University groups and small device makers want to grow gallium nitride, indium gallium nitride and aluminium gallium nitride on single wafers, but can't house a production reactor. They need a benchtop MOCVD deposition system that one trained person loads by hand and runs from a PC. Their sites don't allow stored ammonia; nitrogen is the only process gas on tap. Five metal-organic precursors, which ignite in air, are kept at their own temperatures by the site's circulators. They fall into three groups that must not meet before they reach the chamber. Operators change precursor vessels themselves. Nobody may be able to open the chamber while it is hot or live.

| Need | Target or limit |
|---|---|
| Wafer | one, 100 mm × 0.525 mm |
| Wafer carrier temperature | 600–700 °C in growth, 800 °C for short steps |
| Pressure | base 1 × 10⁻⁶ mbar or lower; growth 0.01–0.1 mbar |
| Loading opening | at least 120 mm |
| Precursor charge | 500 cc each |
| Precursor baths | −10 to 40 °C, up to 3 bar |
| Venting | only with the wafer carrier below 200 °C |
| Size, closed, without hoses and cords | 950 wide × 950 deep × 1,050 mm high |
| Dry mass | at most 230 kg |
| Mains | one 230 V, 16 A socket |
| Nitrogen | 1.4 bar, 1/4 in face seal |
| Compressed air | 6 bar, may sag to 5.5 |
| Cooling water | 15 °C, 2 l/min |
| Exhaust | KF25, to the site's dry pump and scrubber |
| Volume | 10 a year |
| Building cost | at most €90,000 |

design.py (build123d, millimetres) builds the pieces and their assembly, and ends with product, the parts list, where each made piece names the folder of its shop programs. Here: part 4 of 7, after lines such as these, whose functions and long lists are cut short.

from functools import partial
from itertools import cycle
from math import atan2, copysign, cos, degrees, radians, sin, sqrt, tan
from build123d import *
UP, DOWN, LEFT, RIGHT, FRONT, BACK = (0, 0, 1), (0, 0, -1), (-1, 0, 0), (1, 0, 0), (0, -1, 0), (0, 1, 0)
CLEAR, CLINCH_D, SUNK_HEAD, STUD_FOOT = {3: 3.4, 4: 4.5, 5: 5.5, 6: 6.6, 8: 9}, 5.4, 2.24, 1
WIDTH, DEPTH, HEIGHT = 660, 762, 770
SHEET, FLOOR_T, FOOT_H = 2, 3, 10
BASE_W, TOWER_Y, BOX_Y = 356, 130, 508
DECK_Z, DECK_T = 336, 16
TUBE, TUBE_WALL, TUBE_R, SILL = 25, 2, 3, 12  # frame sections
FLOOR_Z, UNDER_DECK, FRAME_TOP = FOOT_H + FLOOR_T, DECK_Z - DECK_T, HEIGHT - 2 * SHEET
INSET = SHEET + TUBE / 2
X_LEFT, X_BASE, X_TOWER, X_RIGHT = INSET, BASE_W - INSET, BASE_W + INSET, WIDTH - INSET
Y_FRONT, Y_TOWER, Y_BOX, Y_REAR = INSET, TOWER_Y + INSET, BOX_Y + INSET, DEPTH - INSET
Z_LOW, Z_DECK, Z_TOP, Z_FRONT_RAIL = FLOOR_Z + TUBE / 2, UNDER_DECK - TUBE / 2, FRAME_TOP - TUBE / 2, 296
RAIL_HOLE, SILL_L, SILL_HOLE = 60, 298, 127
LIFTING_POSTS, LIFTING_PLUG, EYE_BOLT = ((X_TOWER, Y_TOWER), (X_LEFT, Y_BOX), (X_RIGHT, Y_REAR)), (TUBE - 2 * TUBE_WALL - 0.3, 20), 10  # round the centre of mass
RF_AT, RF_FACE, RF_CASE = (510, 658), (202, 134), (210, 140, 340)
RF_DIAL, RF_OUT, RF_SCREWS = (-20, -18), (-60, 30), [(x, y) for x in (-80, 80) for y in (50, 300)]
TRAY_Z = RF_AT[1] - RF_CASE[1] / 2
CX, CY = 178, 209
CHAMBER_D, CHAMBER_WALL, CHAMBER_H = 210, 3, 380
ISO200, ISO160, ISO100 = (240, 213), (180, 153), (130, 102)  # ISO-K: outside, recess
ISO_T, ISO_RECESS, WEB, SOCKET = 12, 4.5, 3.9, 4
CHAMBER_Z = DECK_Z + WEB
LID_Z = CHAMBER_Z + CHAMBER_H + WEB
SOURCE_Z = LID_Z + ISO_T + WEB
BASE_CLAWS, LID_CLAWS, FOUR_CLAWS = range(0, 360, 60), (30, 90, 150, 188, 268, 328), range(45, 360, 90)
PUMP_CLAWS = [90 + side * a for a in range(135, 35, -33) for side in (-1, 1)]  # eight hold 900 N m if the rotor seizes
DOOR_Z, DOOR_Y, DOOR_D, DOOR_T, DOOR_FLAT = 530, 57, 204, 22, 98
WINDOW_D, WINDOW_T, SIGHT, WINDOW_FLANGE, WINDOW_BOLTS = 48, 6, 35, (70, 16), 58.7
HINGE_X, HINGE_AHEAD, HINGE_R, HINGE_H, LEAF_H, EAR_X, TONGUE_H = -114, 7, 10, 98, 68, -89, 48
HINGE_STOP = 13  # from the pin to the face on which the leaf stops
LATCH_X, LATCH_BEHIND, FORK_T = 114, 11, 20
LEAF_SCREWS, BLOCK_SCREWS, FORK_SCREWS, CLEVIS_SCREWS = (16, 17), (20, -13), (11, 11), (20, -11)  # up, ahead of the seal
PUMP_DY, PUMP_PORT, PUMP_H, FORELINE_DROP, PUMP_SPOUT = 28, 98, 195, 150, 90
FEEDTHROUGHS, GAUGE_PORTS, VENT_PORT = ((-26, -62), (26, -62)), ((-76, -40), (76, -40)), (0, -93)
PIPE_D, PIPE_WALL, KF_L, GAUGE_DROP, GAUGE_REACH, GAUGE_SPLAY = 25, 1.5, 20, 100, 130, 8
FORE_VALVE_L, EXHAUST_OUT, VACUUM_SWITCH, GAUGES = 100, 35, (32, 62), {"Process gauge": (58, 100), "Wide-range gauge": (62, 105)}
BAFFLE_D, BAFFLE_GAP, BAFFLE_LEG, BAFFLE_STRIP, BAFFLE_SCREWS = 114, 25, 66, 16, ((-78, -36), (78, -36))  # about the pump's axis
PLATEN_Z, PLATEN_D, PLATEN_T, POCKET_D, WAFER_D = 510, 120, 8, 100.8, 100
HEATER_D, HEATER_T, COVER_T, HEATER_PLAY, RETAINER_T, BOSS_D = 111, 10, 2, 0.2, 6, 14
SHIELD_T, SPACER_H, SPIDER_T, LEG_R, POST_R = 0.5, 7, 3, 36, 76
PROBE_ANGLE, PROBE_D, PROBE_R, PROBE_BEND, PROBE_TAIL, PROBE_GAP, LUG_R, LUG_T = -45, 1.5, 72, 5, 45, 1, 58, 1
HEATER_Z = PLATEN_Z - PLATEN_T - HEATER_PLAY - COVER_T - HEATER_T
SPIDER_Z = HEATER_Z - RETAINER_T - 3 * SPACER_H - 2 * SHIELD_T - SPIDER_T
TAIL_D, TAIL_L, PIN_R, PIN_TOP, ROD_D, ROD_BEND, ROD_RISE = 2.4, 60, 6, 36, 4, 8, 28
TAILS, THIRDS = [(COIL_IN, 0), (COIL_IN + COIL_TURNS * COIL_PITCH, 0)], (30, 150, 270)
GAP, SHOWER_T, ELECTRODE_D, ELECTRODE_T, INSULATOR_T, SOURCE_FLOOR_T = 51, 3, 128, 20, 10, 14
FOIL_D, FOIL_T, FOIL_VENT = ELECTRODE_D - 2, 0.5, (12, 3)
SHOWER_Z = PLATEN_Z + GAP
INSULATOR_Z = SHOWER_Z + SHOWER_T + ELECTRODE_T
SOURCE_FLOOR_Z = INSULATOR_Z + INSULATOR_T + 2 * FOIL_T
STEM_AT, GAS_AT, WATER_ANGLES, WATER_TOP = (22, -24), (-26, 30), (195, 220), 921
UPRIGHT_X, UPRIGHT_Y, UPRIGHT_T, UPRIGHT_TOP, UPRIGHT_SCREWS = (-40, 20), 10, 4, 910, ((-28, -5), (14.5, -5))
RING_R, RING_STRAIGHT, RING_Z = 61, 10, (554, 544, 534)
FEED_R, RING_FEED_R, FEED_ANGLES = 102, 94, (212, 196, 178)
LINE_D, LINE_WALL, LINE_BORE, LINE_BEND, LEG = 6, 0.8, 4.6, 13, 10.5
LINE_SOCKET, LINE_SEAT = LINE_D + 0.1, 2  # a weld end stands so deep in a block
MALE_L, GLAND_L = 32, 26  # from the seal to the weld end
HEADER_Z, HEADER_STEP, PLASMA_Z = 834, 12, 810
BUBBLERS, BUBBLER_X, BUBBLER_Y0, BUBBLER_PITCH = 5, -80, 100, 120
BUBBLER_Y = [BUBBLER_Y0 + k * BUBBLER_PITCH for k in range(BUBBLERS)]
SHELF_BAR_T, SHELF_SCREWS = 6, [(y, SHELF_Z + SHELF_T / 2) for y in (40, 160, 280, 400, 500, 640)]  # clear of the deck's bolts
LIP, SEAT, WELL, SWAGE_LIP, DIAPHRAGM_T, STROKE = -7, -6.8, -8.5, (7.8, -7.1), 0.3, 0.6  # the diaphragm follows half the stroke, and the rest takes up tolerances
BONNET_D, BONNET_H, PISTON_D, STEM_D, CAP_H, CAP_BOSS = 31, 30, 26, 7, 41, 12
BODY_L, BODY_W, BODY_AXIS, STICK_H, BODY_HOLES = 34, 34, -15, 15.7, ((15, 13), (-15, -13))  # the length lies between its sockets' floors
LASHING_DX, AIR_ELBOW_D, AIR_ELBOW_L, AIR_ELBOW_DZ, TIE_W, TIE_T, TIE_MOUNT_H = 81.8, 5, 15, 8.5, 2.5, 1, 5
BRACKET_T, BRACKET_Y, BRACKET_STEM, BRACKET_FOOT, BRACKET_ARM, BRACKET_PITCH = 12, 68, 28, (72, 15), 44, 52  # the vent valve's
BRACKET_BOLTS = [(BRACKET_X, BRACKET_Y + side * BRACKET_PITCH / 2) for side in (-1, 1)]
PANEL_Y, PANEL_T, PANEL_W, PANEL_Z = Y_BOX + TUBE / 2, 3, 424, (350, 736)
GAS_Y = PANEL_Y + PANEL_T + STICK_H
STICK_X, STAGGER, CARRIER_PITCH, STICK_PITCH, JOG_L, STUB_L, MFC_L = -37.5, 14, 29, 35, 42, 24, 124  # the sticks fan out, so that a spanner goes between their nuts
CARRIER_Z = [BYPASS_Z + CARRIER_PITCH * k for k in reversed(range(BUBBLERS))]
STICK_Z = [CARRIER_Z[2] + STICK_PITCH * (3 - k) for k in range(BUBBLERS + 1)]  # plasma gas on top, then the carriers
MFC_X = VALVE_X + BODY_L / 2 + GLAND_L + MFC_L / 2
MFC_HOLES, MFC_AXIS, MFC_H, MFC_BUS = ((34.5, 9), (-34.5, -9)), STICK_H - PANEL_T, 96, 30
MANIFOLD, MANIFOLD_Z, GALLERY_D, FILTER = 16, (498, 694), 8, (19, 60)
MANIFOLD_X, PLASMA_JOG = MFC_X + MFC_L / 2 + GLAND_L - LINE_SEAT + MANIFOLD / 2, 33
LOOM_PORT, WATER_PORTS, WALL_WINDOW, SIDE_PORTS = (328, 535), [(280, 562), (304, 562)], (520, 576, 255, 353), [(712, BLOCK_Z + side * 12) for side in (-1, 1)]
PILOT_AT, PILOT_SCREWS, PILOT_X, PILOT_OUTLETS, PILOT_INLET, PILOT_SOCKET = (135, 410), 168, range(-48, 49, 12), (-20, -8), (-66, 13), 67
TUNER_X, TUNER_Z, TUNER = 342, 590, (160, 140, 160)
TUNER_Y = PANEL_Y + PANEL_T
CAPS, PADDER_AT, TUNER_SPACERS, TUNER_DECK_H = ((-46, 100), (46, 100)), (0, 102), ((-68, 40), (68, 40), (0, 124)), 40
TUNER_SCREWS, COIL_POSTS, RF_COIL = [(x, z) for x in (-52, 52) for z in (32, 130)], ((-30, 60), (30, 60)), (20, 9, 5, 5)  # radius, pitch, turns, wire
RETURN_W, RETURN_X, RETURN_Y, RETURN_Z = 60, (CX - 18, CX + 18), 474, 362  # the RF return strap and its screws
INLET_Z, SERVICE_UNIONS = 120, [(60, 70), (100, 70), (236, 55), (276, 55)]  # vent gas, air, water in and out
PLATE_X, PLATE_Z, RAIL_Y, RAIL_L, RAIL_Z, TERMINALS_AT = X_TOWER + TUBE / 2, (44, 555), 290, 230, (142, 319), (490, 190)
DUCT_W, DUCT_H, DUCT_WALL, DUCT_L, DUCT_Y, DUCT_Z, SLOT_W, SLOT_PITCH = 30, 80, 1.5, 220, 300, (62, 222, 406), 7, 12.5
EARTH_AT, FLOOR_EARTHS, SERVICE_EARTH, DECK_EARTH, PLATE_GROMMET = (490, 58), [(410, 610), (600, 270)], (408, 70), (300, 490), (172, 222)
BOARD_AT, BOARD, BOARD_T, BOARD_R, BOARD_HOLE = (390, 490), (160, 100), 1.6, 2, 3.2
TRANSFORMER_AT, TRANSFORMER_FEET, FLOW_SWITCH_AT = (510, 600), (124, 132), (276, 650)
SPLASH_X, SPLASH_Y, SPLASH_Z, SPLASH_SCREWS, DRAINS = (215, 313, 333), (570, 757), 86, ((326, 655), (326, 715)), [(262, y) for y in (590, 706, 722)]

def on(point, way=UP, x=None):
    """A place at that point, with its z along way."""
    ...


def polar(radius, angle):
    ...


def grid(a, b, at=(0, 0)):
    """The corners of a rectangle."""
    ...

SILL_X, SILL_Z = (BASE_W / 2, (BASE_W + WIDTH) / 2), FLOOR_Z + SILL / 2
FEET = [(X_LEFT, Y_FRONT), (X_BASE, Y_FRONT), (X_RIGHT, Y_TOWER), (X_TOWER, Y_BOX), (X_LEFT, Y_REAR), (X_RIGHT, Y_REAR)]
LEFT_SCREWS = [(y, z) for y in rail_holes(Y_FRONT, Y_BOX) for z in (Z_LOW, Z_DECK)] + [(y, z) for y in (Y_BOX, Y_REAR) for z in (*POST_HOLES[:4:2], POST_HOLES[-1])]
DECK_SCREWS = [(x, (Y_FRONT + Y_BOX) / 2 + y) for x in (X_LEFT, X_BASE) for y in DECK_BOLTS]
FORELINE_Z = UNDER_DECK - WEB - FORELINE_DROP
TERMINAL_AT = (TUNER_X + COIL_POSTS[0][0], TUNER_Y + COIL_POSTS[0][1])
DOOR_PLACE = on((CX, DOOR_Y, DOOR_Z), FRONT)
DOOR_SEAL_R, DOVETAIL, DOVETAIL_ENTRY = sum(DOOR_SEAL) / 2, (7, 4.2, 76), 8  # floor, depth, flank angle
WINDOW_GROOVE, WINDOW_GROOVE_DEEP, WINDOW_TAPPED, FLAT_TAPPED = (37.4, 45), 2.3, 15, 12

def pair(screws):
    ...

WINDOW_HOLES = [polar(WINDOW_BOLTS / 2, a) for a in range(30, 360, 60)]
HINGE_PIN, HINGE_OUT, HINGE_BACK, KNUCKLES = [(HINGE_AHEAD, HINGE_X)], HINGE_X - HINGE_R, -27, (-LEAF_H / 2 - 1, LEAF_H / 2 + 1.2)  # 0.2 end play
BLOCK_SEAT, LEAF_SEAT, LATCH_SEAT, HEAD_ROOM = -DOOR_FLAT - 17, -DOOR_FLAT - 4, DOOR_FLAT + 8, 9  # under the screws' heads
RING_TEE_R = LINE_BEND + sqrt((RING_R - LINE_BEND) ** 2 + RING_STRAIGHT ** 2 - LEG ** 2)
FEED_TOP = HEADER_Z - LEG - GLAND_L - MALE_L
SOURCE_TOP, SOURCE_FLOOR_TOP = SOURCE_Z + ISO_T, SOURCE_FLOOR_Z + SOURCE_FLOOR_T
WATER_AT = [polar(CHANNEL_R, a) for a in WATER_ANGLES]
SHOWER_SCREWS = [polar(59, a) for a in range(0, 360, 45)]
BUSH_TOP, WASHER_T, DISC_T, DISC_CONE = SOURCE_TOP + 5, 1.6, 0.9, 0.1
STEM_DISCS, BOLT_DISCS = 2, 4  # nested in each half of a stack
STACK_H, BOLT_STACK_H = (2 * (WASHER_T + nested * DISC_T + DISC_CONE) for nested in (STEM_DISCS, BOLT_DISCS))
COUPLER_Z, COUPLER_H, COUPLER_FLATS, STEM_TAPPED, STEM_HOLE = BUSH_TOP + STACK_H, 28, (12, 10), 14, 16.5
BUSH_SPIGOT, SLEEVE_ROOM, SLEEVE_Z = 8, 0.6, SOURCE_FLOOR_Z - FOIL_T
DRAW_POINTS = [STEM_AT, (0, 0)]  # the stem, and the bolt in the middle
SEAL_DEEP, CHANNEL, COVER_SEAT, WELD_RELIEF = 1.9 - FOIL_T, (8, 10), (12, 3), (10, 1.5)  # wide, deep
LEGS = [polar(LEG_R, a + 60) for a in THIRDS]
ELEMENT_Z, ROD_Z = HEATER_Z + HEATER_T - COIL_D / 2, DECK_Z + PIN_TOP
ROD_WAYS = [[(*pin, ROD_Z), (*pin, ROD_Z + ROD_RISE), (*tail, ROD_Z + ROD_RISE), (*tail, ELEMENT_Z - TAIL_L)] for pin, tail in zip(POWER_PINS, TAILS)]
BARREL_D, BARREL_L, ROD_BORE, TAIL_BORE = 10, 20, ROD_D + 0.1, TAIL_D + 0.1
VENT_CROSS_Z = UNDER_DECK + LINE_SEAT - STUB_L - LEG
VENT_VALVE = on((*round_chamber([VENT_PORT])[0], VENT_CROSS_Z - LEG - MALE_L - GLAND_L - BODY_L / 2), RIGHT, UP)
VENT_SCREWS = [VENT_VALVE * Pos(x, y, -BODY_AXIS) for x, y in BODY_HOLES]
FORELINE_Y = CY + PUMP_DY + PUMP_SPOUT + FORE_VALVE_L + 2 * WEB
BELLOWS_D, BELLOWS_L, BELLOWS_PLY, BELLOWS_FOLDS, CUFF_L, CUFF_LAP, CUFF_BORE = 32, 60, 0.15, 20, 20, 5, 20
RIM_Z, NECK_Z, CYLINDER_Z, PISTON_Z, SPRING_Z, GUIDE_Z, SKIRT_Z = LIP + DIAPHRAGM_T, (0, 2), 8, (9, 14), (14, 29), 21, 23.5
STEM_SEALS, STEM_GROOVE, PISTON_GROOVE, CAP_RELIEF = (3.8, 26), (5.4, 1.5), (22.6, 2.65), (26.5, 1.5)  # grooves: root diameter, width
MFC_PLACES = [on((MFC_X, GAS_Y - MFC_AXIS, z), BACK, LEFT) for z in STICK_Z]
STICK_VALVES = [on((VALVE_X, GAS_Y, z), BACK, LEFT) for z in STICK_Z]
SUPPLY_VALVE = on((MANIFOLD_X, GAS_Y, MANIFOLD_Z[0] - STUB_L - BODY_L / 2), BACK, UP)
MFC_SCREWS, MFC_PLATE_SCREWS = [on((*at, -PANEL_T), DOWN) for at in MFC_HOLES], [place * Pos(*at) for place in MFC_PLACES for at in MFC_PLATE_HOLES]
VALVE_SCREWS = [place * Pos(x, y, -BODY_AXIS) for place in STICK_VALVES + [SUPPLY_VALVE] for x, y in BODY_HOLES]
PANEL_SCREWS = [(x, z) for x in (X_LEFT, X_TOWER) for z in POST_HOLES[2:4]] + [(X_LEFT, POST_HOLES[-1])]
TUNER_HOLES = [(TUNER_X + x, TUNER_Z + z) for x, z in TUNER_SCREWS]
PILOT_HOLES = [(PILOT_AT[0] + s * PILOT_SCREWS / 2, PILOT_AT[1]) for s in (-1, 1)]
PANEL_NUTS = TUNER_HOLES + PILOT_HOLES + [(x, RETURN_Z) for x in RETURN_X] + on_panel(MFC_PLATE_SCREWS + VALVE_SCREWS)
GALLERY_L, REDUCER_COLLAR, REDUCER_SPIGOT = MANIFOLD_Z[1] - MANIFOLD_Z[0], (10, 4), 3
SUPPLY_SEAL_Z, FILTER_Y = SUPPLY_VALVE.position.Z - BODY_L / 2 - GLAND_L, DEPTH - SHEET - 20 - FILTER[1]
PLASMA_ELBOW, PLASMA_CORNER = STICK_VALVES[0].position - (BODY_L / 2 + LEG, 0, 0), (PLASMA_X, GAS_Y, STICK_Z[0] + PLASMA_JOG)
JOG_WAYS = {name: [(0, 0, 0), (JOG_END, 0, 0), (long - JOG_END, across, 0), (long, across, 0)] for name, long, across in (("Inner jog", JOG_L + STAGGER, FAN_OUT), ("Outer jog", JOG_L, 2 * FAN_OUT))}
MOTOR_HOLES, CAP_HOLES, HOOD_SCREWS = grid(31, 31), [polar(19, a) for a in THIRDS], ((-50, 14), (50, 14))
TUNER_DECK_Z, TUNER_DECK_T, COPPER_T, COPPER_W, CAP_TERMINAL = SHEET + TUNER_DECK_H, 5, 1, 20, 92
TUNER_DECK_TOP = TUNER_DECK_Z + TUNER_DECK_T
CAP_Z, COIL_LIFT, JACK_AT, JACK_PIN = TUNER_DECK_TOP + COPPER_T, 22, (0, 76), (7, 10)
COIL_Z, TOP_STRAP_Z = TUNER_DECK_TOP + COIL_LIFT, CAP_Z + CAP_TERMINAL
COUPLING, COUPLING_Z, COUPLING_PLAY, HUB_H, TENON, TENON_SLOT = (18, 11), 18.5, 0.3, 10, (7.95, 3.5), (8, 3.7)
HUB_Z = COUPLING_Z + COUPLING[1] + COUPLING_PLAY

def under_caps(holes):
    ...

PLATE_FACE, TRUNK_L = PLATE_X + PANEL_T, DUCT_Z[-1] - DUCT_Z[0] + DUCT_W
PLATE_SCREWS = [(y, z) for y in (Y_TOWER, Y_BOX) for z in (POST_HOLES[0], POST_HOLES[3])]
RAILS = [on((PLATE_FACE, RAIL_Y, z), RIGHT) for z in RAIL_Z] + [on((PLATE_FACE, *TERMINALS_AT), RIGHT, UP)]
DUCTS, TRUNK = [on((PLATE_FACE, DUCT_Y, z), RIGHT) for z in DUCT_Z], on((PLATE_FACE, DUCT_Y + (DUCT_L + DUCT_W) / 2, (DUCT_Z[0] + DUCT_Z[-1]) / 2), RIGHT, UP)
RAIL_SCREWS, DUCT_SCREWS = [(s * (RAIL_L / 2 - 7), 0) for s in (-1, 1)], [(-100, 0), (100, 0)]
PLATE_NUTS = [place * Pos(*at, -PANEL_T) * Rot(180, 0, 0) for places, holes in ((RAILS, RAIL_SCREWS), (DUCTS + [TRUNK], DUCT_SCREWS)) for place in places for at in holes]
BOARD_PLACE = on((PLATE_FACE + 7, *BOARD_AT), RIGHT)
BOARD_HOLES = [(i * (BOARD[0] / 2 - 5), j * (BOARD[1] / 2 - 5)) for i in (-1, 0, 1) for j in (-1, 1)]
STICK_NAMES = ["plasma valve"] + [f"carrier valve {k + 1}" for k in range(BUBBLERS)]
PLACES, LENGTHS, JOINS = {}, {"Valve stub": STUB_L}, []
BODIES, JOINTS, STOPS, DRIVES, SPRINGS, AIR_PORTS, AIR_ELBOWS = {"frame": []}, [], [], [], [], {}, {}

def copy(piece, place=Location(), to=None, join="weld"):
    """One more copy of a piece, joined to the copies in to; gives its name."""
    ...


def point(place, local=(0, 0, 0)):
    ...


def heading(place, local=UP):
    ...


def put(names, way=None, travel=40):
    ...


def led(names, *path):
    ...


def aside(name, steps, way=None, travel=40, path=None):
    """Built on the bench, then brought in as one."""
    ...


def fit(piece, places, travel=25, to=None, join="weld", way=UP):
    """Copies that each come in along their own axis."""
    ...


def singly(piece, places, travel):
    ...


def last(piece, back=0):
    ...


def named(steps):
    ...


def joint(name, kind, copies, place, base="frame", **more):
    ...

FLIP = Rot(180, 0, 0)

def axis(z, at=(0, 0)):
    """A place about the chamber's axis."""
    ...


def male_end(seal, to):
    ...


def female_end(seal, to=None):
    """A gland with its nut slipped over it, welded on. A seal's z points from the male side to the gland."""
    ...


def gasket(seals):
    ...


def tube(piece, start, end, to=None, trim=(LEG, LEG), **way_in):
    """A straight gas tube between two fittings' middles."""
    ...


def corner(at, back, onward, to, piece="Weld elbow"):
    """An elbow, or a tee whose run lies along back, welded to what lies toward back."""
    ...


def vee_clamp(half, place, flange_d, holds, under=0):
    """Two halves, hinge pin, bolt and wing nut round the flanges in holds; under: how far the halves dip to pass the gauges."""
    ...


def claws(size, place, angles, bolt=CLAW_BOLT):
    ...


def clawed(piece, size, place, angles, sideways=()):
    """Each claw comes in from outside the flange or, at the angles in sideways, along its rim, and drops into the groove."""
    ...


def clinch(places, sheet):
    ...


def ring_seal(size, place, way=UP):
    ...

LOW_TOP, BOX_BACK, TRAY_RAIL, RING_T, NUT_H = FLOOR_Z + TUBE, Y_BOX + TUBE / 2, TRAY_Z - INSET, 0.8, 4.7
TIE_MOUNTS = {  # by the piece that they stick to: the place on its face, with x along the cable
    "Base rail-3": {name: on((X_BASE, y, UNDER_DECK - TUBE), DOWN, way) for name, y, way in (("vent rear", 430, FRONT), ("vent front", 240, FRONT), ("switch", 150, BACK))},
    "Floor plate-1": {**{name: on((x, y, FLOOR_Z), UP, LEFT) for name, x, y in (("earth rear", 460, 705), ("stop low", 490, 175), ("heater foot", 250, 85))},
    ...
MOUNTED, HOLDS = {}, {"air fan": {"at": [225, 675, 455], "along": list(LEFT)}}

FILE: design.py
def tie_mounts(*members):
    steps = []
    for member in members:
        for name, place in TIE_MOUNTS[member].items():
            steps += fit("Tie mount", place, 45, member, "glue")
            MOUNTED[name] = last("Tie mount"), place * Pos(0, 0, TIE_MOUNT_H)
    return steps


def earth_stud(place, sheet, thickness, rings=1):
    """Pressed in from behind; each ring terminal has its own nut, and a toothed washer that is left out"""
    return fit("Earth stud", place, 20, sheet, "press", DOWN) + singly("Nut M5", [place * Pos(0, 0, thickness + RING_T + k * (RING_T + NUT_H)) for k in range(rings)], 25)


def bonded(panel, at, way):
    """A cover with an earth stud welded to its inner face"""
    sheet, place = copy(panel), on(at, way)
    return put(sheet) + fit("Weld stud", place, to=sheet) + fit("Nut M5", place * Pos(0, 0, STUD_FOOT + RING_T))


def frame():
    floor = copy("Floor plate")
    steps, posts = put(floor), {}
    for at in ((X_LEFT, Y_FRONT), (X_BASE, Y_FRONT), (X_TOWER, Y_TOWER), (X_RIGHT, Y_TOWER), (X_LEFT, Y_BOX), (X_TOWER, Y_BOX), (X_LEFT, Y_REAR), (X_RIGHT, Y_REAR)):
        piece, top = ("Short post", UNDER_DECK) if at[1] == Y_FRONT else ("Tall post", FRAME_TOP)
        posts[at] = copy(piece, Pos(*at, (top + FLOOR_Z) / 2), floor)
    steps += put(posts.values(), UP) + put([copy("Lifting plug", Pos(*at, FRAME_TOP), posts[at]) for at in LIFTING_POSTS], UP)
    for piece, a, b, heights in (
            ("Box rail", (X_LEFT, Y_BOX), (X_TOWER, Y_BOX), (Z_LOW, Z_TOP, Z_DECK)), ("Base rail", (X_LEFT, Y_FRONT), (X_LEFT, Y_BOX), (Z_LOW, Z_DECK)),
            ("Base rail", (X_BASE, Y_FRONT), (X_BASE, Y_BOX), (Z_DECK,)), ("Front rail", (X_LEFT, Y_FRONT), (X_BASE, Y_FRONT), (Z_FRONT_RAIL,)),
            ("Box side rail", (X_LEFT, Y_BOX), (X_LEFT, Y_REAR), (Z_LOW, Z_TOP)), ("Rear rail", (X_LEFT, Y_REAR), (X_RIGHT, Y_REAR), (Z_LOW, Z_TOP)),
            ("Tower side rail", (X_TOWER, Y_TOWER), (X_TOWER, Y_BOX), (Z_LOW, Z_TOP)), ("Right rail", (X_RIGHT, Y_TOWER), (X_RIGHT, Y_REAR), (Z_LOW, Z_TOP, TRAY_Z - INSET)),
            ("Tower rail", (X_TOWER, Y_TOWER), (X_RIGHT, Y_TOWER), (Z_TOP, TRAY_Z - INSET)), ("Tower rail", (X_TOWER, Y_BOX), (X_RIGHT, Y_BOX), (TRAY_Z - INSET,))):
        ends = [posts[a], posts.get(b) or last("Box rail" if piece == "Base rail" else "Right rail")]
        for z in heights:
            steps += put(copy(piece, on(((a[0] + b[0]) / 2, (a[1] + b[1]) / 2, z), RIGHT if a[1] == b[1] else BACK), ends), UP, 30)
    steps += fit("Sill", [Pos(x, SHEET + SILL / 2, SILL_Z) for x in SILL_X], to=floor)
    steps += fit("Shelf bar", Location(), to=["Base rail-2", posts[X_LEFT, Y_FRONT], posts[X_LEFT, Y_BOX]], way=LEFT)
    steps += fit("Rear shelf bar", Location(), to=[posts[X_LEFT, Y_BOX], posts[X_LEFT, Y_REAR]], way=LEFT)
    steps += fit("Generator tray", Location(), to=[last("Tower rail"), last("Tower rail", 1)])
    steps += fit("Inner wall", Location(), 460, [posts[X_LEFT, Y_BOX], posts[X_TOWER, Y_TOWER]])
    steps += tie_mounts(*(member for member in TIE_MOUNTS if member in named(steps)))
    steps += [step for rings, at in enumerate(FLOOR_EARTHS, 1) for step in earth_stud(Pos(*at, FOOT_H), floor, FLOOR_T, rings)]
    return steps + fit("Rubber foot", [Pos(*at, FOOT_H) for at in FEET], 15, way=DOWN)


def actuator(name, place, body):
    """Seat, diaphragm and spring-closed actuator of one air valve."""
    seat = fit("Valve seat", place, 20, body, "crimp")  # the pocket's lip is swaged onto its chamfer, and is drawn upright
    seat += fit("Diaphragm", place * Pos(0, 0, LIP), 20) + fit("Thrust ring", place, 20)
    piston = copy("Valve piston", place)
    moving = put(piston) + fit("Piston O-ring", place * Pos(0, 0, sum(PISTON_Z) / 2), to=piston, join="snap")  # the rings are stretched into their grooves
    for z, way in zip(STEM_SEALS, (DOWN, UP)):
        moving += fit("Stem O-ring", place * Pos(0, 0, z), to=piston, join="snap", way=way)
    moving += fit("Valve button", place, 10, piston, "press", DOWN)
    steps = moving + fit("Bonnet", place, 45, way=DOWN)
    steps += fit("Valve spring", place * Pos(0, 0, SPRING_Z[0])) + fit("Valve cap", place) + fit("Air fitting", place * Pos(0, 0, CAP_H), 10)
    joint(name, "slide", named(moving), place, range=[0, STROKE])
    STOPS.extend([{"joint": name, "at": 0, "between": [last("Valve button"), last("Diaphragm")]}, {"joint": name, "at": STROKE, "between": [piston, last("Valve cap")]}])
    DRIVES.append({"joint": name, "by": [last("Valve cap"), piston], "rated": 250, "peak": 272, "speed": 30})  # the cap is the cylinder's ported head; 454 mm2, the piston less both stems, at 5.5 and 6 bar
    SPRINGS.append({"copy": last("Valve spring"), "from": [name, point(place, (0, 0, SPRING_Z[0]))], "to": ["frame", point(place, (0, 0, SPRING_Z[1]))]})
    AIR_PORTS[name] = last("Air fitting")
    return seat + aside(name + " actuator", steps, heading(place), 20)


def line_valve(name, place, body):
    return actuator(name, place * Pos(0, 0, -BODY_AXIS), body)


def kf_joint(face, first, piece, place, under=0):
    """A KF25 joint on a face that looks along its z."""
    middle = face * Pos(0, 0, WEB / 2)
    return ring_seal("KF25", middle) + put(copy(piece, place), heading(face), 12) + vee_clamp("KF clamp half", middle, 40, [first, last(piece)], under)


PUMP = axis(UNDER_DECK - WEB, (0, PUMP_DY))

def deck():
    plate = copy("Deck")
    steps, faces = put(plate), []
    for at in GAUGE_PORTS:
        top = axis(UNDER_DECK, at) * Rot(0, 0, 90 + (GAUGE_SPLAY if at[0] < 0 else -GAUGE_SPLAY))
        faces.append(top * on((GAUGE_REACH + KF_L, 0, -GAUGE_DROP), RIGHT, UP))
        steps += fit("Gauge elbow", top, to=plate, way=DOWN) + fit("KF25 flange", faces[-1], to=last("Gauge elbow"))
    cross = axis(VENT_CROSS_Z, VENT_PORT)
    vent, (sensing, relief) = cross * Pos(0, 0, -LEG - MALE_L) * FLIP, [cross * on((side * (LEG + GLAND_L), 0, 0), (-side, 0, 0)) for side in (1, -1)]
    node = copy("Weld cross", cross)
    branch = put(node) + male_end(vent, node) + female_end(sensing, node) + female_end(relief, node) + fit("Valve stub", cross * Pos(0, 0, LEG), to=[node, plate])
    steps += aside("vent branch", branch, DOWN) + fit("Face seal gasket", [sensing, relief], way=DOWN) + fit("Vacuum switch", sensing, way=DOWN) + fit("Relief valve", relief, way=DOWN)
    for piece, at in zip(("Power feedthrough", "Thermocouple feedthrough"), FEEDTHROUGHS):
        steps += fit("Feedthrough O-ring", axis(DECK_Z + 0.95, at)) + fit(piece, axis(DECK_Z, at), 60) + fit("Feedthrough nut", axis(UNDER_DECK, at) * FLIP, 45)
    body = copy("Valve body", VENT_VALVE)
    valve = put(body) + female_end(vent, body) + fit("Tube fitting", VENT_VALVE * on((-BODY_L / 2, 0, 0), LEFT), to=body) + line_valve("vent valve", VENT_VALVE, body)
    steps += gasket(vent) + aside("vent valve unit", valve, DOWN) + fit("Vent bracket", Location(), 120, way=FRONT)
    steps += fit("Screw M6x25", [on((*at, UNDER_DECK - BRACKET_FOOT[1]), DOWN) for at in BRACKET_BOLTS], 30) + fit("Valve screw", VENT_SCREWS, 80)
    pump = [copy("Turbo pump", PUMP), copy("Turbo rotor", PUMP)]
    joint("turbo", "hinge", pump[1:], PUMP * Pos(0, 0, -170))
    DRIVES.append({"joint": "turbo", "by": pump, "rated": 0.02, "peak": 0.03, "speed": 360000})
    steps += ring_seal("ISO100", PUMP * Pos(0, 0, WEB / 2), DOWN) + put(pump, DOWN) + clawed("Wall claw", ISO100, PUMP * Pos(0, 0, -ISO_T) * Rot(0, 180, 0), PUMP_CLAWS, {225: -60, -45: 60})
    for k, (piece, face) in enumerate(zip(GAUGES, faces), 1):
        steps += kf_joint(face, f"KF25 flange-{k}", piece, face * Pos(0, 0, WEB) * FLIP)
    spout = PUMP * on((0, PUMP_SPOUT, -FORELINE_DROP), BACK, UP)
    steps += kf_joint(spout, pump[0], "Foreline valve", spout * Pos(0, 0, WEB) * Rot(0, 0, -90), 70)
    steps += fit("Earth screw", on((*DECK_EARTH, UNDER_DECK - RING_T), DOWN, BACK))
    steps = aside("deck with pump", steps, path=[(0, -2, 0), (0, 0, 700)])
    steps += [led(copy("Screw M6x10", on((*at, UNDER_DECK - TUBE_WALL), DOWN)), (0, 0, -65), (copysign(60, at[0] - CX), 0, 0))[0] for at in DECK_SCREWS]
    inlet = on((CX, FORELINE_Y, FORELINE_Z), BACK, LEFT)
    bellows = inlet * Pos(0, 0, KF_L + CUFF_L)
    cuffed = put(copy("Foreline bellows", bellows)) + fit("Bellows cuff", [bellows * FLIP, bellows * Pos(0, 0, BELLOWS_L)], to=last("Foreline bellows"), join="braze")
    line = aside("bellows with cuffs", cuffed) + fit("Foreline pipe", bellows * Pos(0, 0, BELLOWS_L + CUFF_L), to=last("Bellows cuff"))
    line += fit("Foreline plate", on((CX, DEPTH - SHEET - 3, FORELINE_Z), BACK), 30, last("Foreline pipe")) + fit("KF25 flange", on((CX, DEPTH + EXHAUST_OUT, FORELINE_Z), BACK), to=last("Foreline pipe"))
    line += fit("KF25 flange", inlet * FLIP, to=last("Bellows cuff", 1))
    middle = inlet * Pos(0, 0, -WEB / 2) * Rot(0, 0, 90)
    return steps + ring_seal("KF25", middle) + aside("foreline", line, BACK, 360) + vee_clamp("KF clamp half", middle, 40, [last("Foreline valve"), last("KF25 flange")], 70)


def barrel_screws(barrels, side, d):
    """The upper or lower set screws, each down on a conductor of that diameter."""
    return fit("Set screw M3x4", [barrel * on((d / 2 + 4, 0, side * BARREL_L / 4), RIGHT) for barrel in barrels], 10)


def heater():
    under = HEATER_Z - RETAINER_T
    steps = put(copy("Heater body", axis(HEATER_Z))) + fit("Heater element", axis(ELEMENT_Z), 70) + fit("Heater cover", axis(HEATER_Z + HEATER_T)) + fit("Platen", axis(PLATEN_Z))
    steps += fit("Retaining disc", axis(under), 60, way=DOWN) + fit("Platen bolt", axis(under) * FLIP)
    for level in range(3):
        z = under - SPACER_H - level * (SPACER_H + SHIELD_T)
        steps += fit("Shield spacer", [axis(z, at) for at in LEGS], way=DOWN) + (fit("Heat shield", axis(z - SHIELD_T), 60, way=DOWN) if level < 2 else [])
    steps += fit("Lead sleeve", [axis(SPIDER_Z + SPIDER_T, at) for at in TAILS], 60, way=DOWN)
    tray = put(copy("Heater spider", axis(SPIDER_Z))) + fit("Side shield", axis(SPIDER_Z + SPIDER_T), to=last("Heater spider"))
    steps += aside("shield can", tray, DOWN, 80) + fit("Heater screw", [axis(SPIDER_Z, at) * FLIP for at in LEGS], 30)
    probe = axis(SPIDER_Z) * Rot(0, 0, PROBE_ANGLE)
    steps += fit("Thermocouple", probe, 50, way=RIGHT) + fit("Spider screw", probe * Pos(LUG_R, 0, -LUG_T) * FLIP)
    posts = [polar(POST_R, a) for a in THIRDS]
    pins, tails = ([axis(way[end][2], way[end]) * Rot(0, 0, -90) for way in ROD_WAYS] for end in (0, -1))
    baffle = axis(DECK_Z, (0, PUMP_DY))
    leads = fit("Pump baffle", baffle) + fit("Spider screw", [baffle * Pos(*at, SHEET) for at in BAFFLE_SCREWS])
    leads += fit("Pin clamp", pins) + barrel_screws(pins, -1, ROD_D) + fit("Inner heater rod", axis(0)) + fit("Outer heater rod", axis(0)) + barrel_screws(pins, 1, ROD_D)
    leads += fit("Tail clamp", tails) + barrel_screws(tails, -1, ROD_D)
    steps = leads + fit("Platen post", [axis(DECK_Z, at) for at in posts]) + aside("heater", steps, UP, 60)
    return steps + fit("Spider screw", [axis(SPIDER_Z + SPIDER_T, at) for at in posts]) + barrel_screws(tails, 1, TAIL_D)


def chamber():
    shell = copy("Chamber tube", axis(CHAMBER_Z))
    body = put(shell) + fit("Door neck", DOOR_PLACE, 60, shell) + fit("Door flange", DOOR_PLACE, to=last("Door neck"))
    body += fit("Chamber flange", [axis(CHAMBER_Z), axis(CHAMBER_Z + CHAMBER_H) * FLIP], to=shell, way=DOWN)
    body += fit("Hinge block", DOOR_PLACE, way=LEFT) + fit("Hinge block screw", [DOOR_PLACE * on((BLOCK_SEAT, *at), LEFT) for at in pair(BLOCK_SCREWS)], 40)
    return ring_seal("ISO200", axis(DECK_Z + WEB / 2)) + aside("chamber", body, UP, 450) + clawed("Claw", ISO200, axis(CHAMBER_Z + ISO_T), BASE_CLAWS)


DOOR_SWING = round(2 * degrees(atan2(HINGE_STOP, HINGE_R)), 1)
KNOB_TURNS, KNOB_OFF = 3 * 360, 16 * 360


def door():
    face, pivot, eye = DOOR_PLACE * Pos(0, 0, DOOR_T), Pos(CX + HINGE_X, DOOR_Y - HINGE_AHEAD, DOOR_Z), DOOR_PLACE * Pos(LATCH_X, 0, -LATCH_BEHIND)
    leaf = put(copy("Door", DOOR_PLACE)) + fit("Window O-ring", face * Pos(0, 0, -WINDOW_GROOVE_DEEP / 2)) + fit("Window", face) + fit("Window cushion", face * Pos(0, 0, WINDOW_T)) + fit("Window flange", face)
    leaf += fit("Screw M6x25", [face * Pos(*at, WINDOW_FLANGE[1]) for at in WINDOW_HOLES], 30)
    leaf += fit("Hinge leaf", DOOR_PLACE, way=LEFT) + fit("Hinge leaf screw", [DOOR_PLACE * on((LEAF_SEAT, *at), LEFT) for at in pair(LEAF_SCREWS)], 40)
    leaf += fit("Latch fork", DOOR_PLACE, way=RIGHT) + fit("Latch screw", [DOOR_PLACE * on((LATCH_SEAT, *at), RIGHT) for at in pair(FORK_SCREWS)], 40)
    latch = put(copy("Latch clevis", DOOR_PLACE)) + fit("Latch bolt", eye, 70) + fit("Latch pin", eye * on((0, -12, 0), BACK), 30, last("Latch clevis"), "press")
    steps = aside("latch", latch, RIGHT) + fit("Latch screw", [DOOR_PLACE * on((LATCH_SEAT, *at), RIGHT) for at in pair(CLEVIS_SCREWS)])
    steps += fit("Door O-ring", DOOR_PLACE * Pos(0, 0, -DOVETAIL[1] / 2), to=last("Door flange"), join="snap") + aside("door", leaf, FRONT, 60)  # the ring is squeezed into its dovetail
    steps += fit("Hinge washer", [pivot * Pos(0, 0, z) for z in (KNUCKLES[1] - 1, KNUCKLES[0])], way=LEFT) + fit("Hinge pin", pivot * Pos(0, 0, -50), 105, last("Hinge block"), "press")
    steps += fit("Door knob", DOOR_PLACE * Pos(LATCH_X, 0, FORK_T))
    joint("door", "hinge", named(leaf), pivot * FLIP, range=[0, DOOR_SWING], after={"door knob": KNOB_TURNS, "latch": 90})
    joint("latch", "hinge", [last("Latch bolt")], eye * on((0, 0, 0), BACK), range=[0, 90], after={"door knob": KNOB_TURNS})
    joint("door knob", "screw", [last("Door knob")], DOOR_PLACE * Pos(LATCH_X, 0, FORK_T), "latch", pitch=1.25, range=[0, KNOB_OFF], comes_out=True)
    STOPS.extend([{"joint": "door", "at": 0, "between": ["Door-1", "Door flange-1"]}, {"joint": "door", "at": DOOR_SWING, "between": ["Hinge leaf-1", "Hinge block-1"]},
                  {"joint": "latch", "at": 90, "between": ["Latch bolt-1", "Latch clevis-1"]}, {"joint": "door knob", "at": 0, "between": ["Door knob-1", "Latch fork-1"]}])
    return steps


FEED_SEALS = [axis(FEED_TOP + MALE_L, polar(FEED_R, a)) for a in FEED_ANGLES]
SOURCE_SEAL = axis(PLASMA_Z - LEG - GLAND_L, GAS_AT)  # the nut hangs on the line above, so that nothing can drop into the can


def lid():
    plate = copy("Lid", axis(LID_Z))
    steps = put(plate)
    for piece, z, angle, seal in zip(("Upper ring feed", "Middle ring feed", "Lower ring feed"), RING_Z, FEED_ANGLES, FEED_SEALS):
        place = axis(z) * Rot(0, 0, angle)
        ring = put(copy("Gas ring", place)) + fit("Weld tee", place * on((RING_TEE_R, 0, 0), BACK), to=last("Gas ring"), way=RIGHT) + fit(piece, place, 15, [last("Weld tee"), plate], way=RIGHT)
        steps += tube("Feed stub", point(axis(LID_Z + ISO_T - LINE_SEAT, polar(FEED_R, angle))), point(seal), plate, (0, MALE_L)) + male_end(seal, last("Feed stub")) + aside(piece + " and ring", ring, DOWN, 60)
    steps = ring_seal("ISO200", axis(LID_Z - WEB / 2)) + aside("lid with rings", steps, UP, 260)
    seats, bolts = claws(ISO200, axis(LID_Z + ISO_T), LID_CLAWS)
    return steps + fit("Claw", seats) + [led(copy("Lower claw", seat * Pos(0, 0, -2 * ISO_T - WEB) * FLIP), (0, 0, -5), heading(seat, (30, 0, 0)), (0, 0, 150))[0] for seat in seats] + fit("Screw M8x45", bolts, 50)


WATER_ELBOWS = [axis(WATER_TOP - 3, WATER_AT[0]) * Pos(0, 100, 0), axis(WATER_TOP, WATER_AT[1]) * Pos(18, 104, 0)]


def spring_stack(place, nested, high):
    """Two nests of disc springs, face to face between washers."""
    lower, upper = place * Pos(0, 0, WASHER_T), place * Pos(0, 0, high - WASHER_T)
    discs = [lower * Pos(0, 0, k * DISC_T) for k in range(nested)] + [upper * FLIP * Pos(0, 0, k * DISC_T) for k in reversed(range(nested))]
    return fit("Washer M8", place) + [put(copy("Disc spring", disc), UP, 25)[0] for disc in discs] + fit("Washer M8", upper)


def source():
    floor = copy("Source floor", axis(SOURCE_FLOOR_Z))
    can = put(floor) + fit("Channel cover", axis(SOURCE_FLOOR_TOP - COVER_SEAT[1]), to=floor) + fit("Water riser", [axis(SOURCE_FLOOR_TOP, at) for at in WATER_AT], to=last("Channel cover"))
    can += tube("Source gas tube", point(axis(SOURCE_FLOOR_Z + WELD_RELIEF[1], GAS_AT)), point(SOURCE_SEAL), floor, (0, MALE_L)) + male_end(SOURCE_SEAL, last("Source gas tube"))
    can += fit("Source can", axis(SHOWER_Z), 220, floor) + fit("Source flange", axis(SOURCE_Z), 40, last("Source can"))
    for k, (piece, at) in enumerate(zip(("Water inlet tube", "Water outlet tube"), WATER_AT), 1):
        can += fit(piece, axis(SOURCE_FLOOR_TOP, at), 25, f"Water riser-{k}", "solder")  # silver-brazed by torch
    head = put(copy("Electrode", axis(SHOWER_Z + SHOWER_T))) + fit("Shower plate", axis(SHOWER_Z), way=DOWN) + fit("Shower screw", [axis(SHOWER_Z, at) * FLIP for at in SHOWER_SCREWS])
    head += fit("RF stem", axis(INSULATOR_Z - 10, STEM_AT)) + fit("Gas bush", axis(INSULATOR_Z, GAS_AT))
    for z, side in ((INSULATOR_Z, -1), (SOURCE_FLOOR_Z - FOIL_T, 1)):
        middle = z + (FOIL_T + side * SEAL_DEEP) / 2
        head += fit("Heat foil", axis(z), 200) + fit("Stem seal", [axis(middle, at) for at in DRAW_POINTS], 200) + fit("Gas seal", axis(middle, GAS_AT))
        head += fit("Source insulator", axis(z + FOIL_T), 200) if side < 0 else []
    steps = aside("source can", can) + aside("showerhead", head, DOWN, 220)
    collar = axis(SOURCE_FLOOR_TOP + BUSH_TOP - SOURCE_TOP)
    bolt = put(copy("Stem bush", axis(SOURCE_FLOOR_TOP))) + spring_stack(collar, BOLT_DISCS, BOLT_STACK_H) + fit("Screw M8x50", collar * Pos(0, 0, BOLT_STACK_H), 55)
    steps += aside("electrode bolt", bolt, UP, 200) + fit("Stem sleeve", axis(SLEEVE_Z, STEM_AT), 180) + fit("Stem bush", axis(SOURCE_TOP, STEM_AT), 30)
    steps += spring_stack(axis(BUSH_TOP, STEM_AT), STEM_DISCS, STACK_H) + fit("RF coupler", axis(COUPLER_Z, STEM_AT))
    steps += led(copy("Upright", axis(SOURCE_TOP)), (0, 0, 1), (150, 0, 0)) + fit("Screw M4x10", [axis(SOURCE_TOP + UPRIGHT_T, at) for at in UPRIGHT_SCREWS])
    for piece, place in zip(("Water inlet tube", "Water outlet tube"), WATER_ELBOWS):
        steps += fit("Water elbow", place, 20, last(piece), "crimp", BACK)  # its nut swages a ferrule onto the tube
    return ring_seal("ISO160", axis(SOURCE_Z - WEB / 2)) + aside("plasma source", steps, UP, 260) + clawed("Wall claw", ISO160, axis(SOURCE_TOP), FOUR_CLAWS)


def tuner():
    """An L network: load and padding capacitor shunt the input with 510 to 1000 pF; tune capacitor and coil lie in series to the source.
    At power-up the drivers run both to their low stops at a third of the current, and count from there; the board trims them for the least reflected power."""
    box = Pos(TUNER_X, TUNER_Y, TUNER_Z)
    steps = put(copy("Tuner chassis", box)) + clinch([box * on((x, TUNER[1] - 2 * SHEET, z), FRONT) for x, z in HOOD_SCREWS], "Tuner chassis")
    steps += fit("RF jack", box * Pos(*JACK_AT, SHEET) * FLIP, 30, way=DOWN) + fit("RF jack nut", box * Pos(*JACK_AT, 0) * FLIP)
    posts = [copy(piece, box * Pos(*at, TUNER_DECK_TOP) * Rot(0, 0, 180)) for piece, at in zip(("Output post", "Coil post"), COIL_POSTS)]
    coil = copy("Tuner coil", box * Pos(0, COIL_POSTS[0][1] - RF_COIL[0], COIL_Z) * Rot(0, 0, 90), posts, "solder")
    shelf = put(copy("Tuner deck", box * Pos(0, 0, TUNER_DECK_Z))) + fit("Input strap", box, 50)
    shelf += aside("coil", put(coil) + put(posts[0], LEFT, 20) + put(posts[1], RIGHT, 20), UP)
    later = []
    for name, at in zip(("load capacitor", "tune capacitor"), CAPS):
        place = box * Pos(*at, 0)
        shaft = place * Rot(0, 0, 0 if at[0] > 0 else 180)
        motor, capacitor = [copy("Stepper", place), copy("Stepper shaft", shaft)], [copy("Capacitor", place * Pos(0, 0, CAP_Z)), copy("Capacitor shaft", shaft * Pos(0, 0, CAP_Z))]
        lower = fit("Motor hub", shaft * Pos(0, 0, COUPLING_Z)) + fit("Set screw M3x6", shaft * on((8, 0, COUPLING_Z - HUB_H / 2), RIGHT), 10) + fit("Tuner coupling", shaft * Pos(0, 0, COUPLING_Z))
        upper = fit("Capacitor hub", shaft * Pos(0, 0, HUB_Z) * FLIP) + fit("Set screw M3x6", shaft * on((8.5, 0, HUB_Z + HUB_H / 2), RIGHT), 10)
        steps += put(motor, DOWN) + fit("Screw M3x6", [place * Pos(*hole, SHEET) for hole in MOTOR_HOLES]) + lower
        shelf += put(capacitor, UP)
        later += upper
        joint(name, "hinge", [motor[1], capacitor[1]] + named(lower + upper), place, range=[-1800, 1800])
        DRIVES.append({"joint": name, "by": motor, "rated": 0.3, "peak": 0.4, "speed": 720})
    shelf += fit("Screw M4x12", [box * Pos(*at, TUNER_DECK_Z) * FLIP for at in under_caps(CAP_HOLES) + list(COIL_POSTS)]) + later
    tops = [box * Pos(*at, TOP_STRAP_Z + COPPER_T) for at in (*CAPS, COIL_POSTS[1])]
    shelf += fit("Series strap", box * Pos(0, 0, TOP_STRAP_Z)) + fit("Panel screw", tops[1:])
    steps += fit("Tuner spacer", [box * Pos(*at, SHEET) for at in TUNER_SPACERS]) + fit("Padding capacitor", box * Pos(*PADDER_AT, SHEET))
    steps += fit("Panel screw", [box * Pos(*at, 0) * FLIP for at in (*TUNER_SPACERS, PADDER_AT)])
    walls = [on((x, TUNER_Y + SHEET, z), BACK) for x, z in TUNER_HOLES]
    earthing = walls.pop(1) * Pos(0, 0, COPPER_T)
    steps = aside("tuner chassis", steps, BACK) + fit("Panel screw", walls, 10)
    steps += aside("tuner deck", shelf, UP, 140) + fit("Screw M4x12", [box * Pos(*at, TUNER_DECK_TOP) for at in TUNER_SPACERS], 130) + fit("Panel screw", box * Pos(*PADDER_AT, CAP_Z), 130)
    steps += fit("Panel screw", box * Pos(*JACK_AT, SHEET + JACK_PIN[1] + COPPER_T), 150) + fit("Earth strap", box, 80) + fit("Panel screw", tops[0], 50) + fit("Panel screw", earthing, 10)
    steps += fit("Tuner hood", box, 210) + fit("Panel screw", [box * on((x, TUNER[1], z), BACK) for x, z in HOOD_SCREWS])
    steps += fit("N plug", box * Pos(*JACK_AT, SHEET - 22) * FLIP, 12)
    return steps + fit("Terminal bush", Pos(*TERMINAL_AT, TUNER_Z + TUNER[2]), 50)


CARRIER_SEALS = [on((STICK_X - STAGGER * (k % 2), GAS_Y, z), LEFT) for k, z in enumerate(CARRIER_Z)]
PLASMA_SEAL, SUPPLY_SEAL = Pos(PLASMA_CORNER) * Pos(0, 0, LEG + MALE_L), Pos(MANIFOLD_X, GAS_Y, SUPPLY_SEAL_Z)


def gas_stick(k):
    """The shut-off valve behind a flow controller, with its weld ends. A carrier's keeps the vapour from creeping back."""
    name, place, outlet = STICK_NAMES[k], STICK_VALVES[k], on((MFC_X - MFC_L / 2, GAS_Y, STICK_Z[k]), LEFT)
    body = copy("Valve body", place)
    steps, mouth = put(body), place * Pos(BODY_L / 2, 0, 0)
    if k:
        seal, jog = CARRIER_SEALS[k - 1], (None, *JOG_WAYS)[abs(k - 3)]
        steps += fit(jog, mouth * Rot(180 * (k < 3), 0, 0), to=body, way=RIGHT) if jog else tube("Carrier stub", point(mouth), point(seal), body, (0, MALE_L))
        steps += male_end(seal, named(steps)[-1])
    else:
        steps += corner(PLASMA_ELBOW, RIGHT, UP, body) + fit("Plasma tube", Pos(PLASMA_ELBOW), to=last("Weld elbow"))
        steps += corner(PLASMA_CORNER, LEFT, UP, last("Plasma tube")) + male_end(PLASMA_SEAL, last("Weld elbow"))
    return gasket(outlet) + aside(name + " stick", steps + female_end(outlet, body) + line_valve(name, place, body), LEFT, 20)


def gas_panel():
    inlets = [on((MFC_X + MFC_L / 2, GAS_Y, z), RIGHT) for z in STICK_Z]
    steps = put(copy("Gas panel")) + clinch([on((x, PANEL_Y, z), FRONT) for x, z in PANEL_NUTS], "Gas panel") + tie_mounts("Gas panel-1") + tuner()
    foot = Pos(MANIFOLD_X, GAS_Y, MANIFOLD_Z[0])
    bar = copy("Gas manifold", foot)
    supply = put(bar) + [step for seal in inlets for step in female_end(seal, bar)] + fit("Manifold plug", foot * Pos(0, 0, GALLERY_L), to=bar) + fit("Manifold reducer", foot * FLIP, to=bar)
    supply += fit("Valve body", SUPPLY_VALVE, to=last("Manifold reducer"), way=LEFT) + female_end(SUPPLY_SEAL, last("Valve body")) + line_valve("supply valve", SUPPLY_VALVE, last("Valve body"))
    steps += aside("nitrogen supply", supply, BACK) + fit("Valve screw", VALVE_SCREWS[-2:], 80) + fit("Face seal gasket", inlets, way=DOWN)
    for k, place in enumerate(MFC_PLACES, 1):
        unit = put(copy("Controller plate", place)) + fit("Flow controller", place) + fit("Controller screw", [place * screw for screw in MFC_SCREWS])
        steps += aside(f"flow controller {k}", unit, path=[(-14, 0, 0), (0, 150, 0)])
    steps += fit("Panel screw", MFC_PLATE_SCREWS, MFC_H + 20)
    steps += [step for k in range(len(STICK_Z)) for step in gas_stick(k)] + fit("Valve screw", VALVE_SCREWS[:-2], 80)
    steps += fit("Pilot manifold", on((PILOT_AT[0], TUNER_Y, PILOT_AT[1]), BACK)) + fit("Screw M4x20", [on((x, TUNER_Y + 13, z), BACK) for x, z in PILOT_HOLES])
    wall = []
    for name, piece, (x, z) in zip(("wall up", "wall return", "wall air"), ("Hose grommet", "Hose grommet", "Loom grommet"), (*WATER_PORTS, LOOM_PORT)):
        wall += fit(piece, on((x, BOX_Y, z), FRONT), to="Inner wall-1", join="snap")
        HOLDS[name] = {"by": last(piece), "at": [x, BOX_Y + SHEET / 2, z], "along": list(BACK)}
    steps = aside("gas panel", steps, path=[(0, 8, 0), (0, 0, -52), (-460, 0, 0)]) + singly("Panel screw", [on((x, TUNER_Y, z), BACK) for x, z in PANEL_SCREWS], 160)
    steps += led(copy("Return strap"), (0, 0, -40), (0, 300, 0)) + singly("Screw M5x8", [on((x, RETURN_Y, UNDER_DECK - COPPER_T), DOWN) for x in RETURN_X], 50)
    steps += singly("Panel screw", [on((x, TUNER_Y + COPPER_T, RETURN_Z), BACK) for x in RETURN_X], 160)
    tee = Vector(MANIFOLD_X, FILTER_Y - LEG, INLET_Z)
    sensing = on(tee + (0, 0, LEG + GLAND_L), DOWN)
    feed = put(copy("Supply tube", Pos(MANIFOLD_X, GAS_Y, INLET_Z))) + male_end(SUPPLY_SEAL, last("Supply tube")) + corner(tee, FRONT, UP, last("Supply tube"), "Weld tee") + female_end(sensing, last("Weld tee"))
    feed += fit("Gas filter", on((MANIFOLD_X, FILTER_Y, INLET_Z), BACK), to=last("Weld tee")) + fit("Gas bulkhead", on((MANIFOLD_X, DEPTH - SHEET, INLET_Z), BACK), to=last("Gas filter"))
    feed += fit("Face seal gasket", sensing, way=DOWN) + fit("Nitrogen switch", sensing, way=DOWN)
    return wall + steps + fit("Face seal gasket", SUPPLY_SEAL, way=DOWN) + aside("nitrogen inlet", feed, path=[(0, 0, -20), (0, 260, 0)])


RAIL_DEVICES = {  # rail, wide, high, deep, poles
    "Main breaker": (0, 36, 82, 74, 2), "Branch breakers": (0, 54, 82, 74, 3), "Contactor": (0, 45, 78, 84, 6), "Solid-state relay": (0, 45, 84, 118, 4),
    "Power supply": (1, 65, 116, 132, 6), "Branch fuses": (1, 40, 90, 100, 8), "Safety relay": (1, 54, 100, 118, 12), "Stepper drivers": (1, 40, 90, 78, 8),
    "Terminal row": (2, 66, 56, 50, 11), "Signal terminals": (2, 130, 56, 50, 26)}
END_STOP = 8, 48, 40, 0

def electrics():
    plate = copy("Electrics plate")
    steps = put(plate) + fit("Board standoff", [BOARD_PLACE * Pos(*at, -10) for at in BOARD_HOLES], 15, plate, "press", DOWN) + earth_stud(on((PLATE_X, *EARTH_AT), RIGHT, UP), plate, PANEL_T, 2)
    steps += clinch(PLATE_NUTS, "Electrics plate") + fit("Plate grommet", on((PLATE_X, *PLATE_GROMMET), RIGHT), to=plate, join="snap") + tie_mounts(plate)
    steps += fit("IO board", BOARD_PLACE) + fit("Screw M3x6", [BOARD_PLACE * Pos(*at, BOARD_T) for at in BOARD_HOLES])
    for k, rail in enumerate(RAILS):
        steps += fit("DIN rail", rail) + fit("Panel screw", [rail * Pos(*at, 1) for at in RAIL_SCREWS])
        x = start = 20 - RAIL_L / 2
        for piece, (_, wide, *_) in (device for device in RAIL_DEVICES.items() if device[1][0] == k):
            steps += fit(piece, rail * Pos(x, 0), to=last("DIN rail"), join="snap")
            x += wide
        steps += fit("End stop", [rail * Pos(start - END_STOP[0], 0), rail * Pos(x, 0)], to=last("DIN rail"), join="snap")
    steps += led(copy("Comb busbar", PLACES["Branch breakers"][0], "Branch breakers-1", "clamp"), (0, 0, 10), (80, 0, 0))
    steps += fit("Duct", DUCTS) + fit("Trunk duct", TRUNK) + fit("Panel screw", [duct * Pos(*at, DUCT_WALL) for duct in DUCTS + [TRUNK] for at in DUCT_SCREWS], DUCT_H + 10)
    steps = aside("electrics plate", steps, path=[(8, 0, 0), (0, 40, 0), (300, 0, 0)]) + singly("Panel screw", [on((PLATE_FACE, *at), RIGHT) for at in PLATE_SCREWS], 100)
    steps += led(copy("Transformer", Pos(*TRANSFORMER_AT, FLOOR_Z)), (0, 0, 40), (250, 0, 0)) + led([copy("Screw M5x8", Pos(*at, FLOOR_Z + 3)) for at in grid(*TRANSFORMER_FEET, TRANSFORMER_AT)], (0, 0, 180), (250, 0, 0))
    steps += fit("Flow switch", Pos(*FLOW_SWITCH_AT, FLOOR_Z)) + fit("Panel screw", [Pos(FLOW_SWITCH_AT[0] + s * 22, FLOW_SWITCH_AT[1], FLOOR_Z + 4) for s in (-1, 1)])
    steps += fit("Splash guard", Location(), 90) + fit("Panel screw", [Pos(*at, FLOOR_Z + SHEET) for at in SPLASH_SCREWS], 90)
    place = on((RF_AT[0], TOWER_Y, RF_AT[1]), FRONT)
    unit = [copy("RF generator", place), copy("Generator display", place), copy("Generator dial", place * Pos(*RF_DIAL))]
    joint("generator dial", "hinge", unit[2:], place * Pos(*RF_DIAL))
    steps += put(unit, FRONT, 380) + singly("Panel screw", [Pos(RF_AT[0] + x, TOWER_Y + SHEET + y, TRAY_Z - SHEET) * FLIP for x, y in RF_SCREWS], 40)
    steps += fit("N plug", place * Pos(*RF_OUT, -RF_CASE[2] - SHEET - 18) * FLIP)
    covers = [on((X_RIGHT - RAIL_HOLE, Y_REAR, FRAME_TOP - TUBE), DOWN, BACK) * Rot(0, 0, 180), on((X_RIGHT, Y_REAR - RAIL_HOLE, FRAME_TOP - TUBE), DOWN, RIGHT)]
    return steps + singly("Cover switch", covers, 25) + singly("Panel screw", [cover * Pos(0, 0, 3) for cover in covers], 25)


def left_side():
    unions = [on((0, *at), LEFT) for at in SIDE_PORTS]
    wall = put(copy("Left panel")) + fit("Hose union", unions) + fit("Nut M12", [place * Pos(0, 0, -SHEET) * FLIP for place in unions]) + tie_mounts("Left panel-1")
    steps = aside("left panel", wall, LEFT, 80) + fit("Panel screw", [on((0, *at), LEFT) for at in LEFT_SCREWS])
    steps += fit("Shelf", Location(), way=LEFT)
    return steps + [led(copy("Screw M6x25", on((SHEET + SHELF_BAR_T, *at), RIGHT)), (50, 0, 0), (0, 0, -12), (0, -700, 0))[0] for at in SHELF_SCREWS]


def on_bubbler(k, z, x=0, y=0):
    return Pos(BUBBLER_X + x, BUBBLER_Y[k] + y, z)
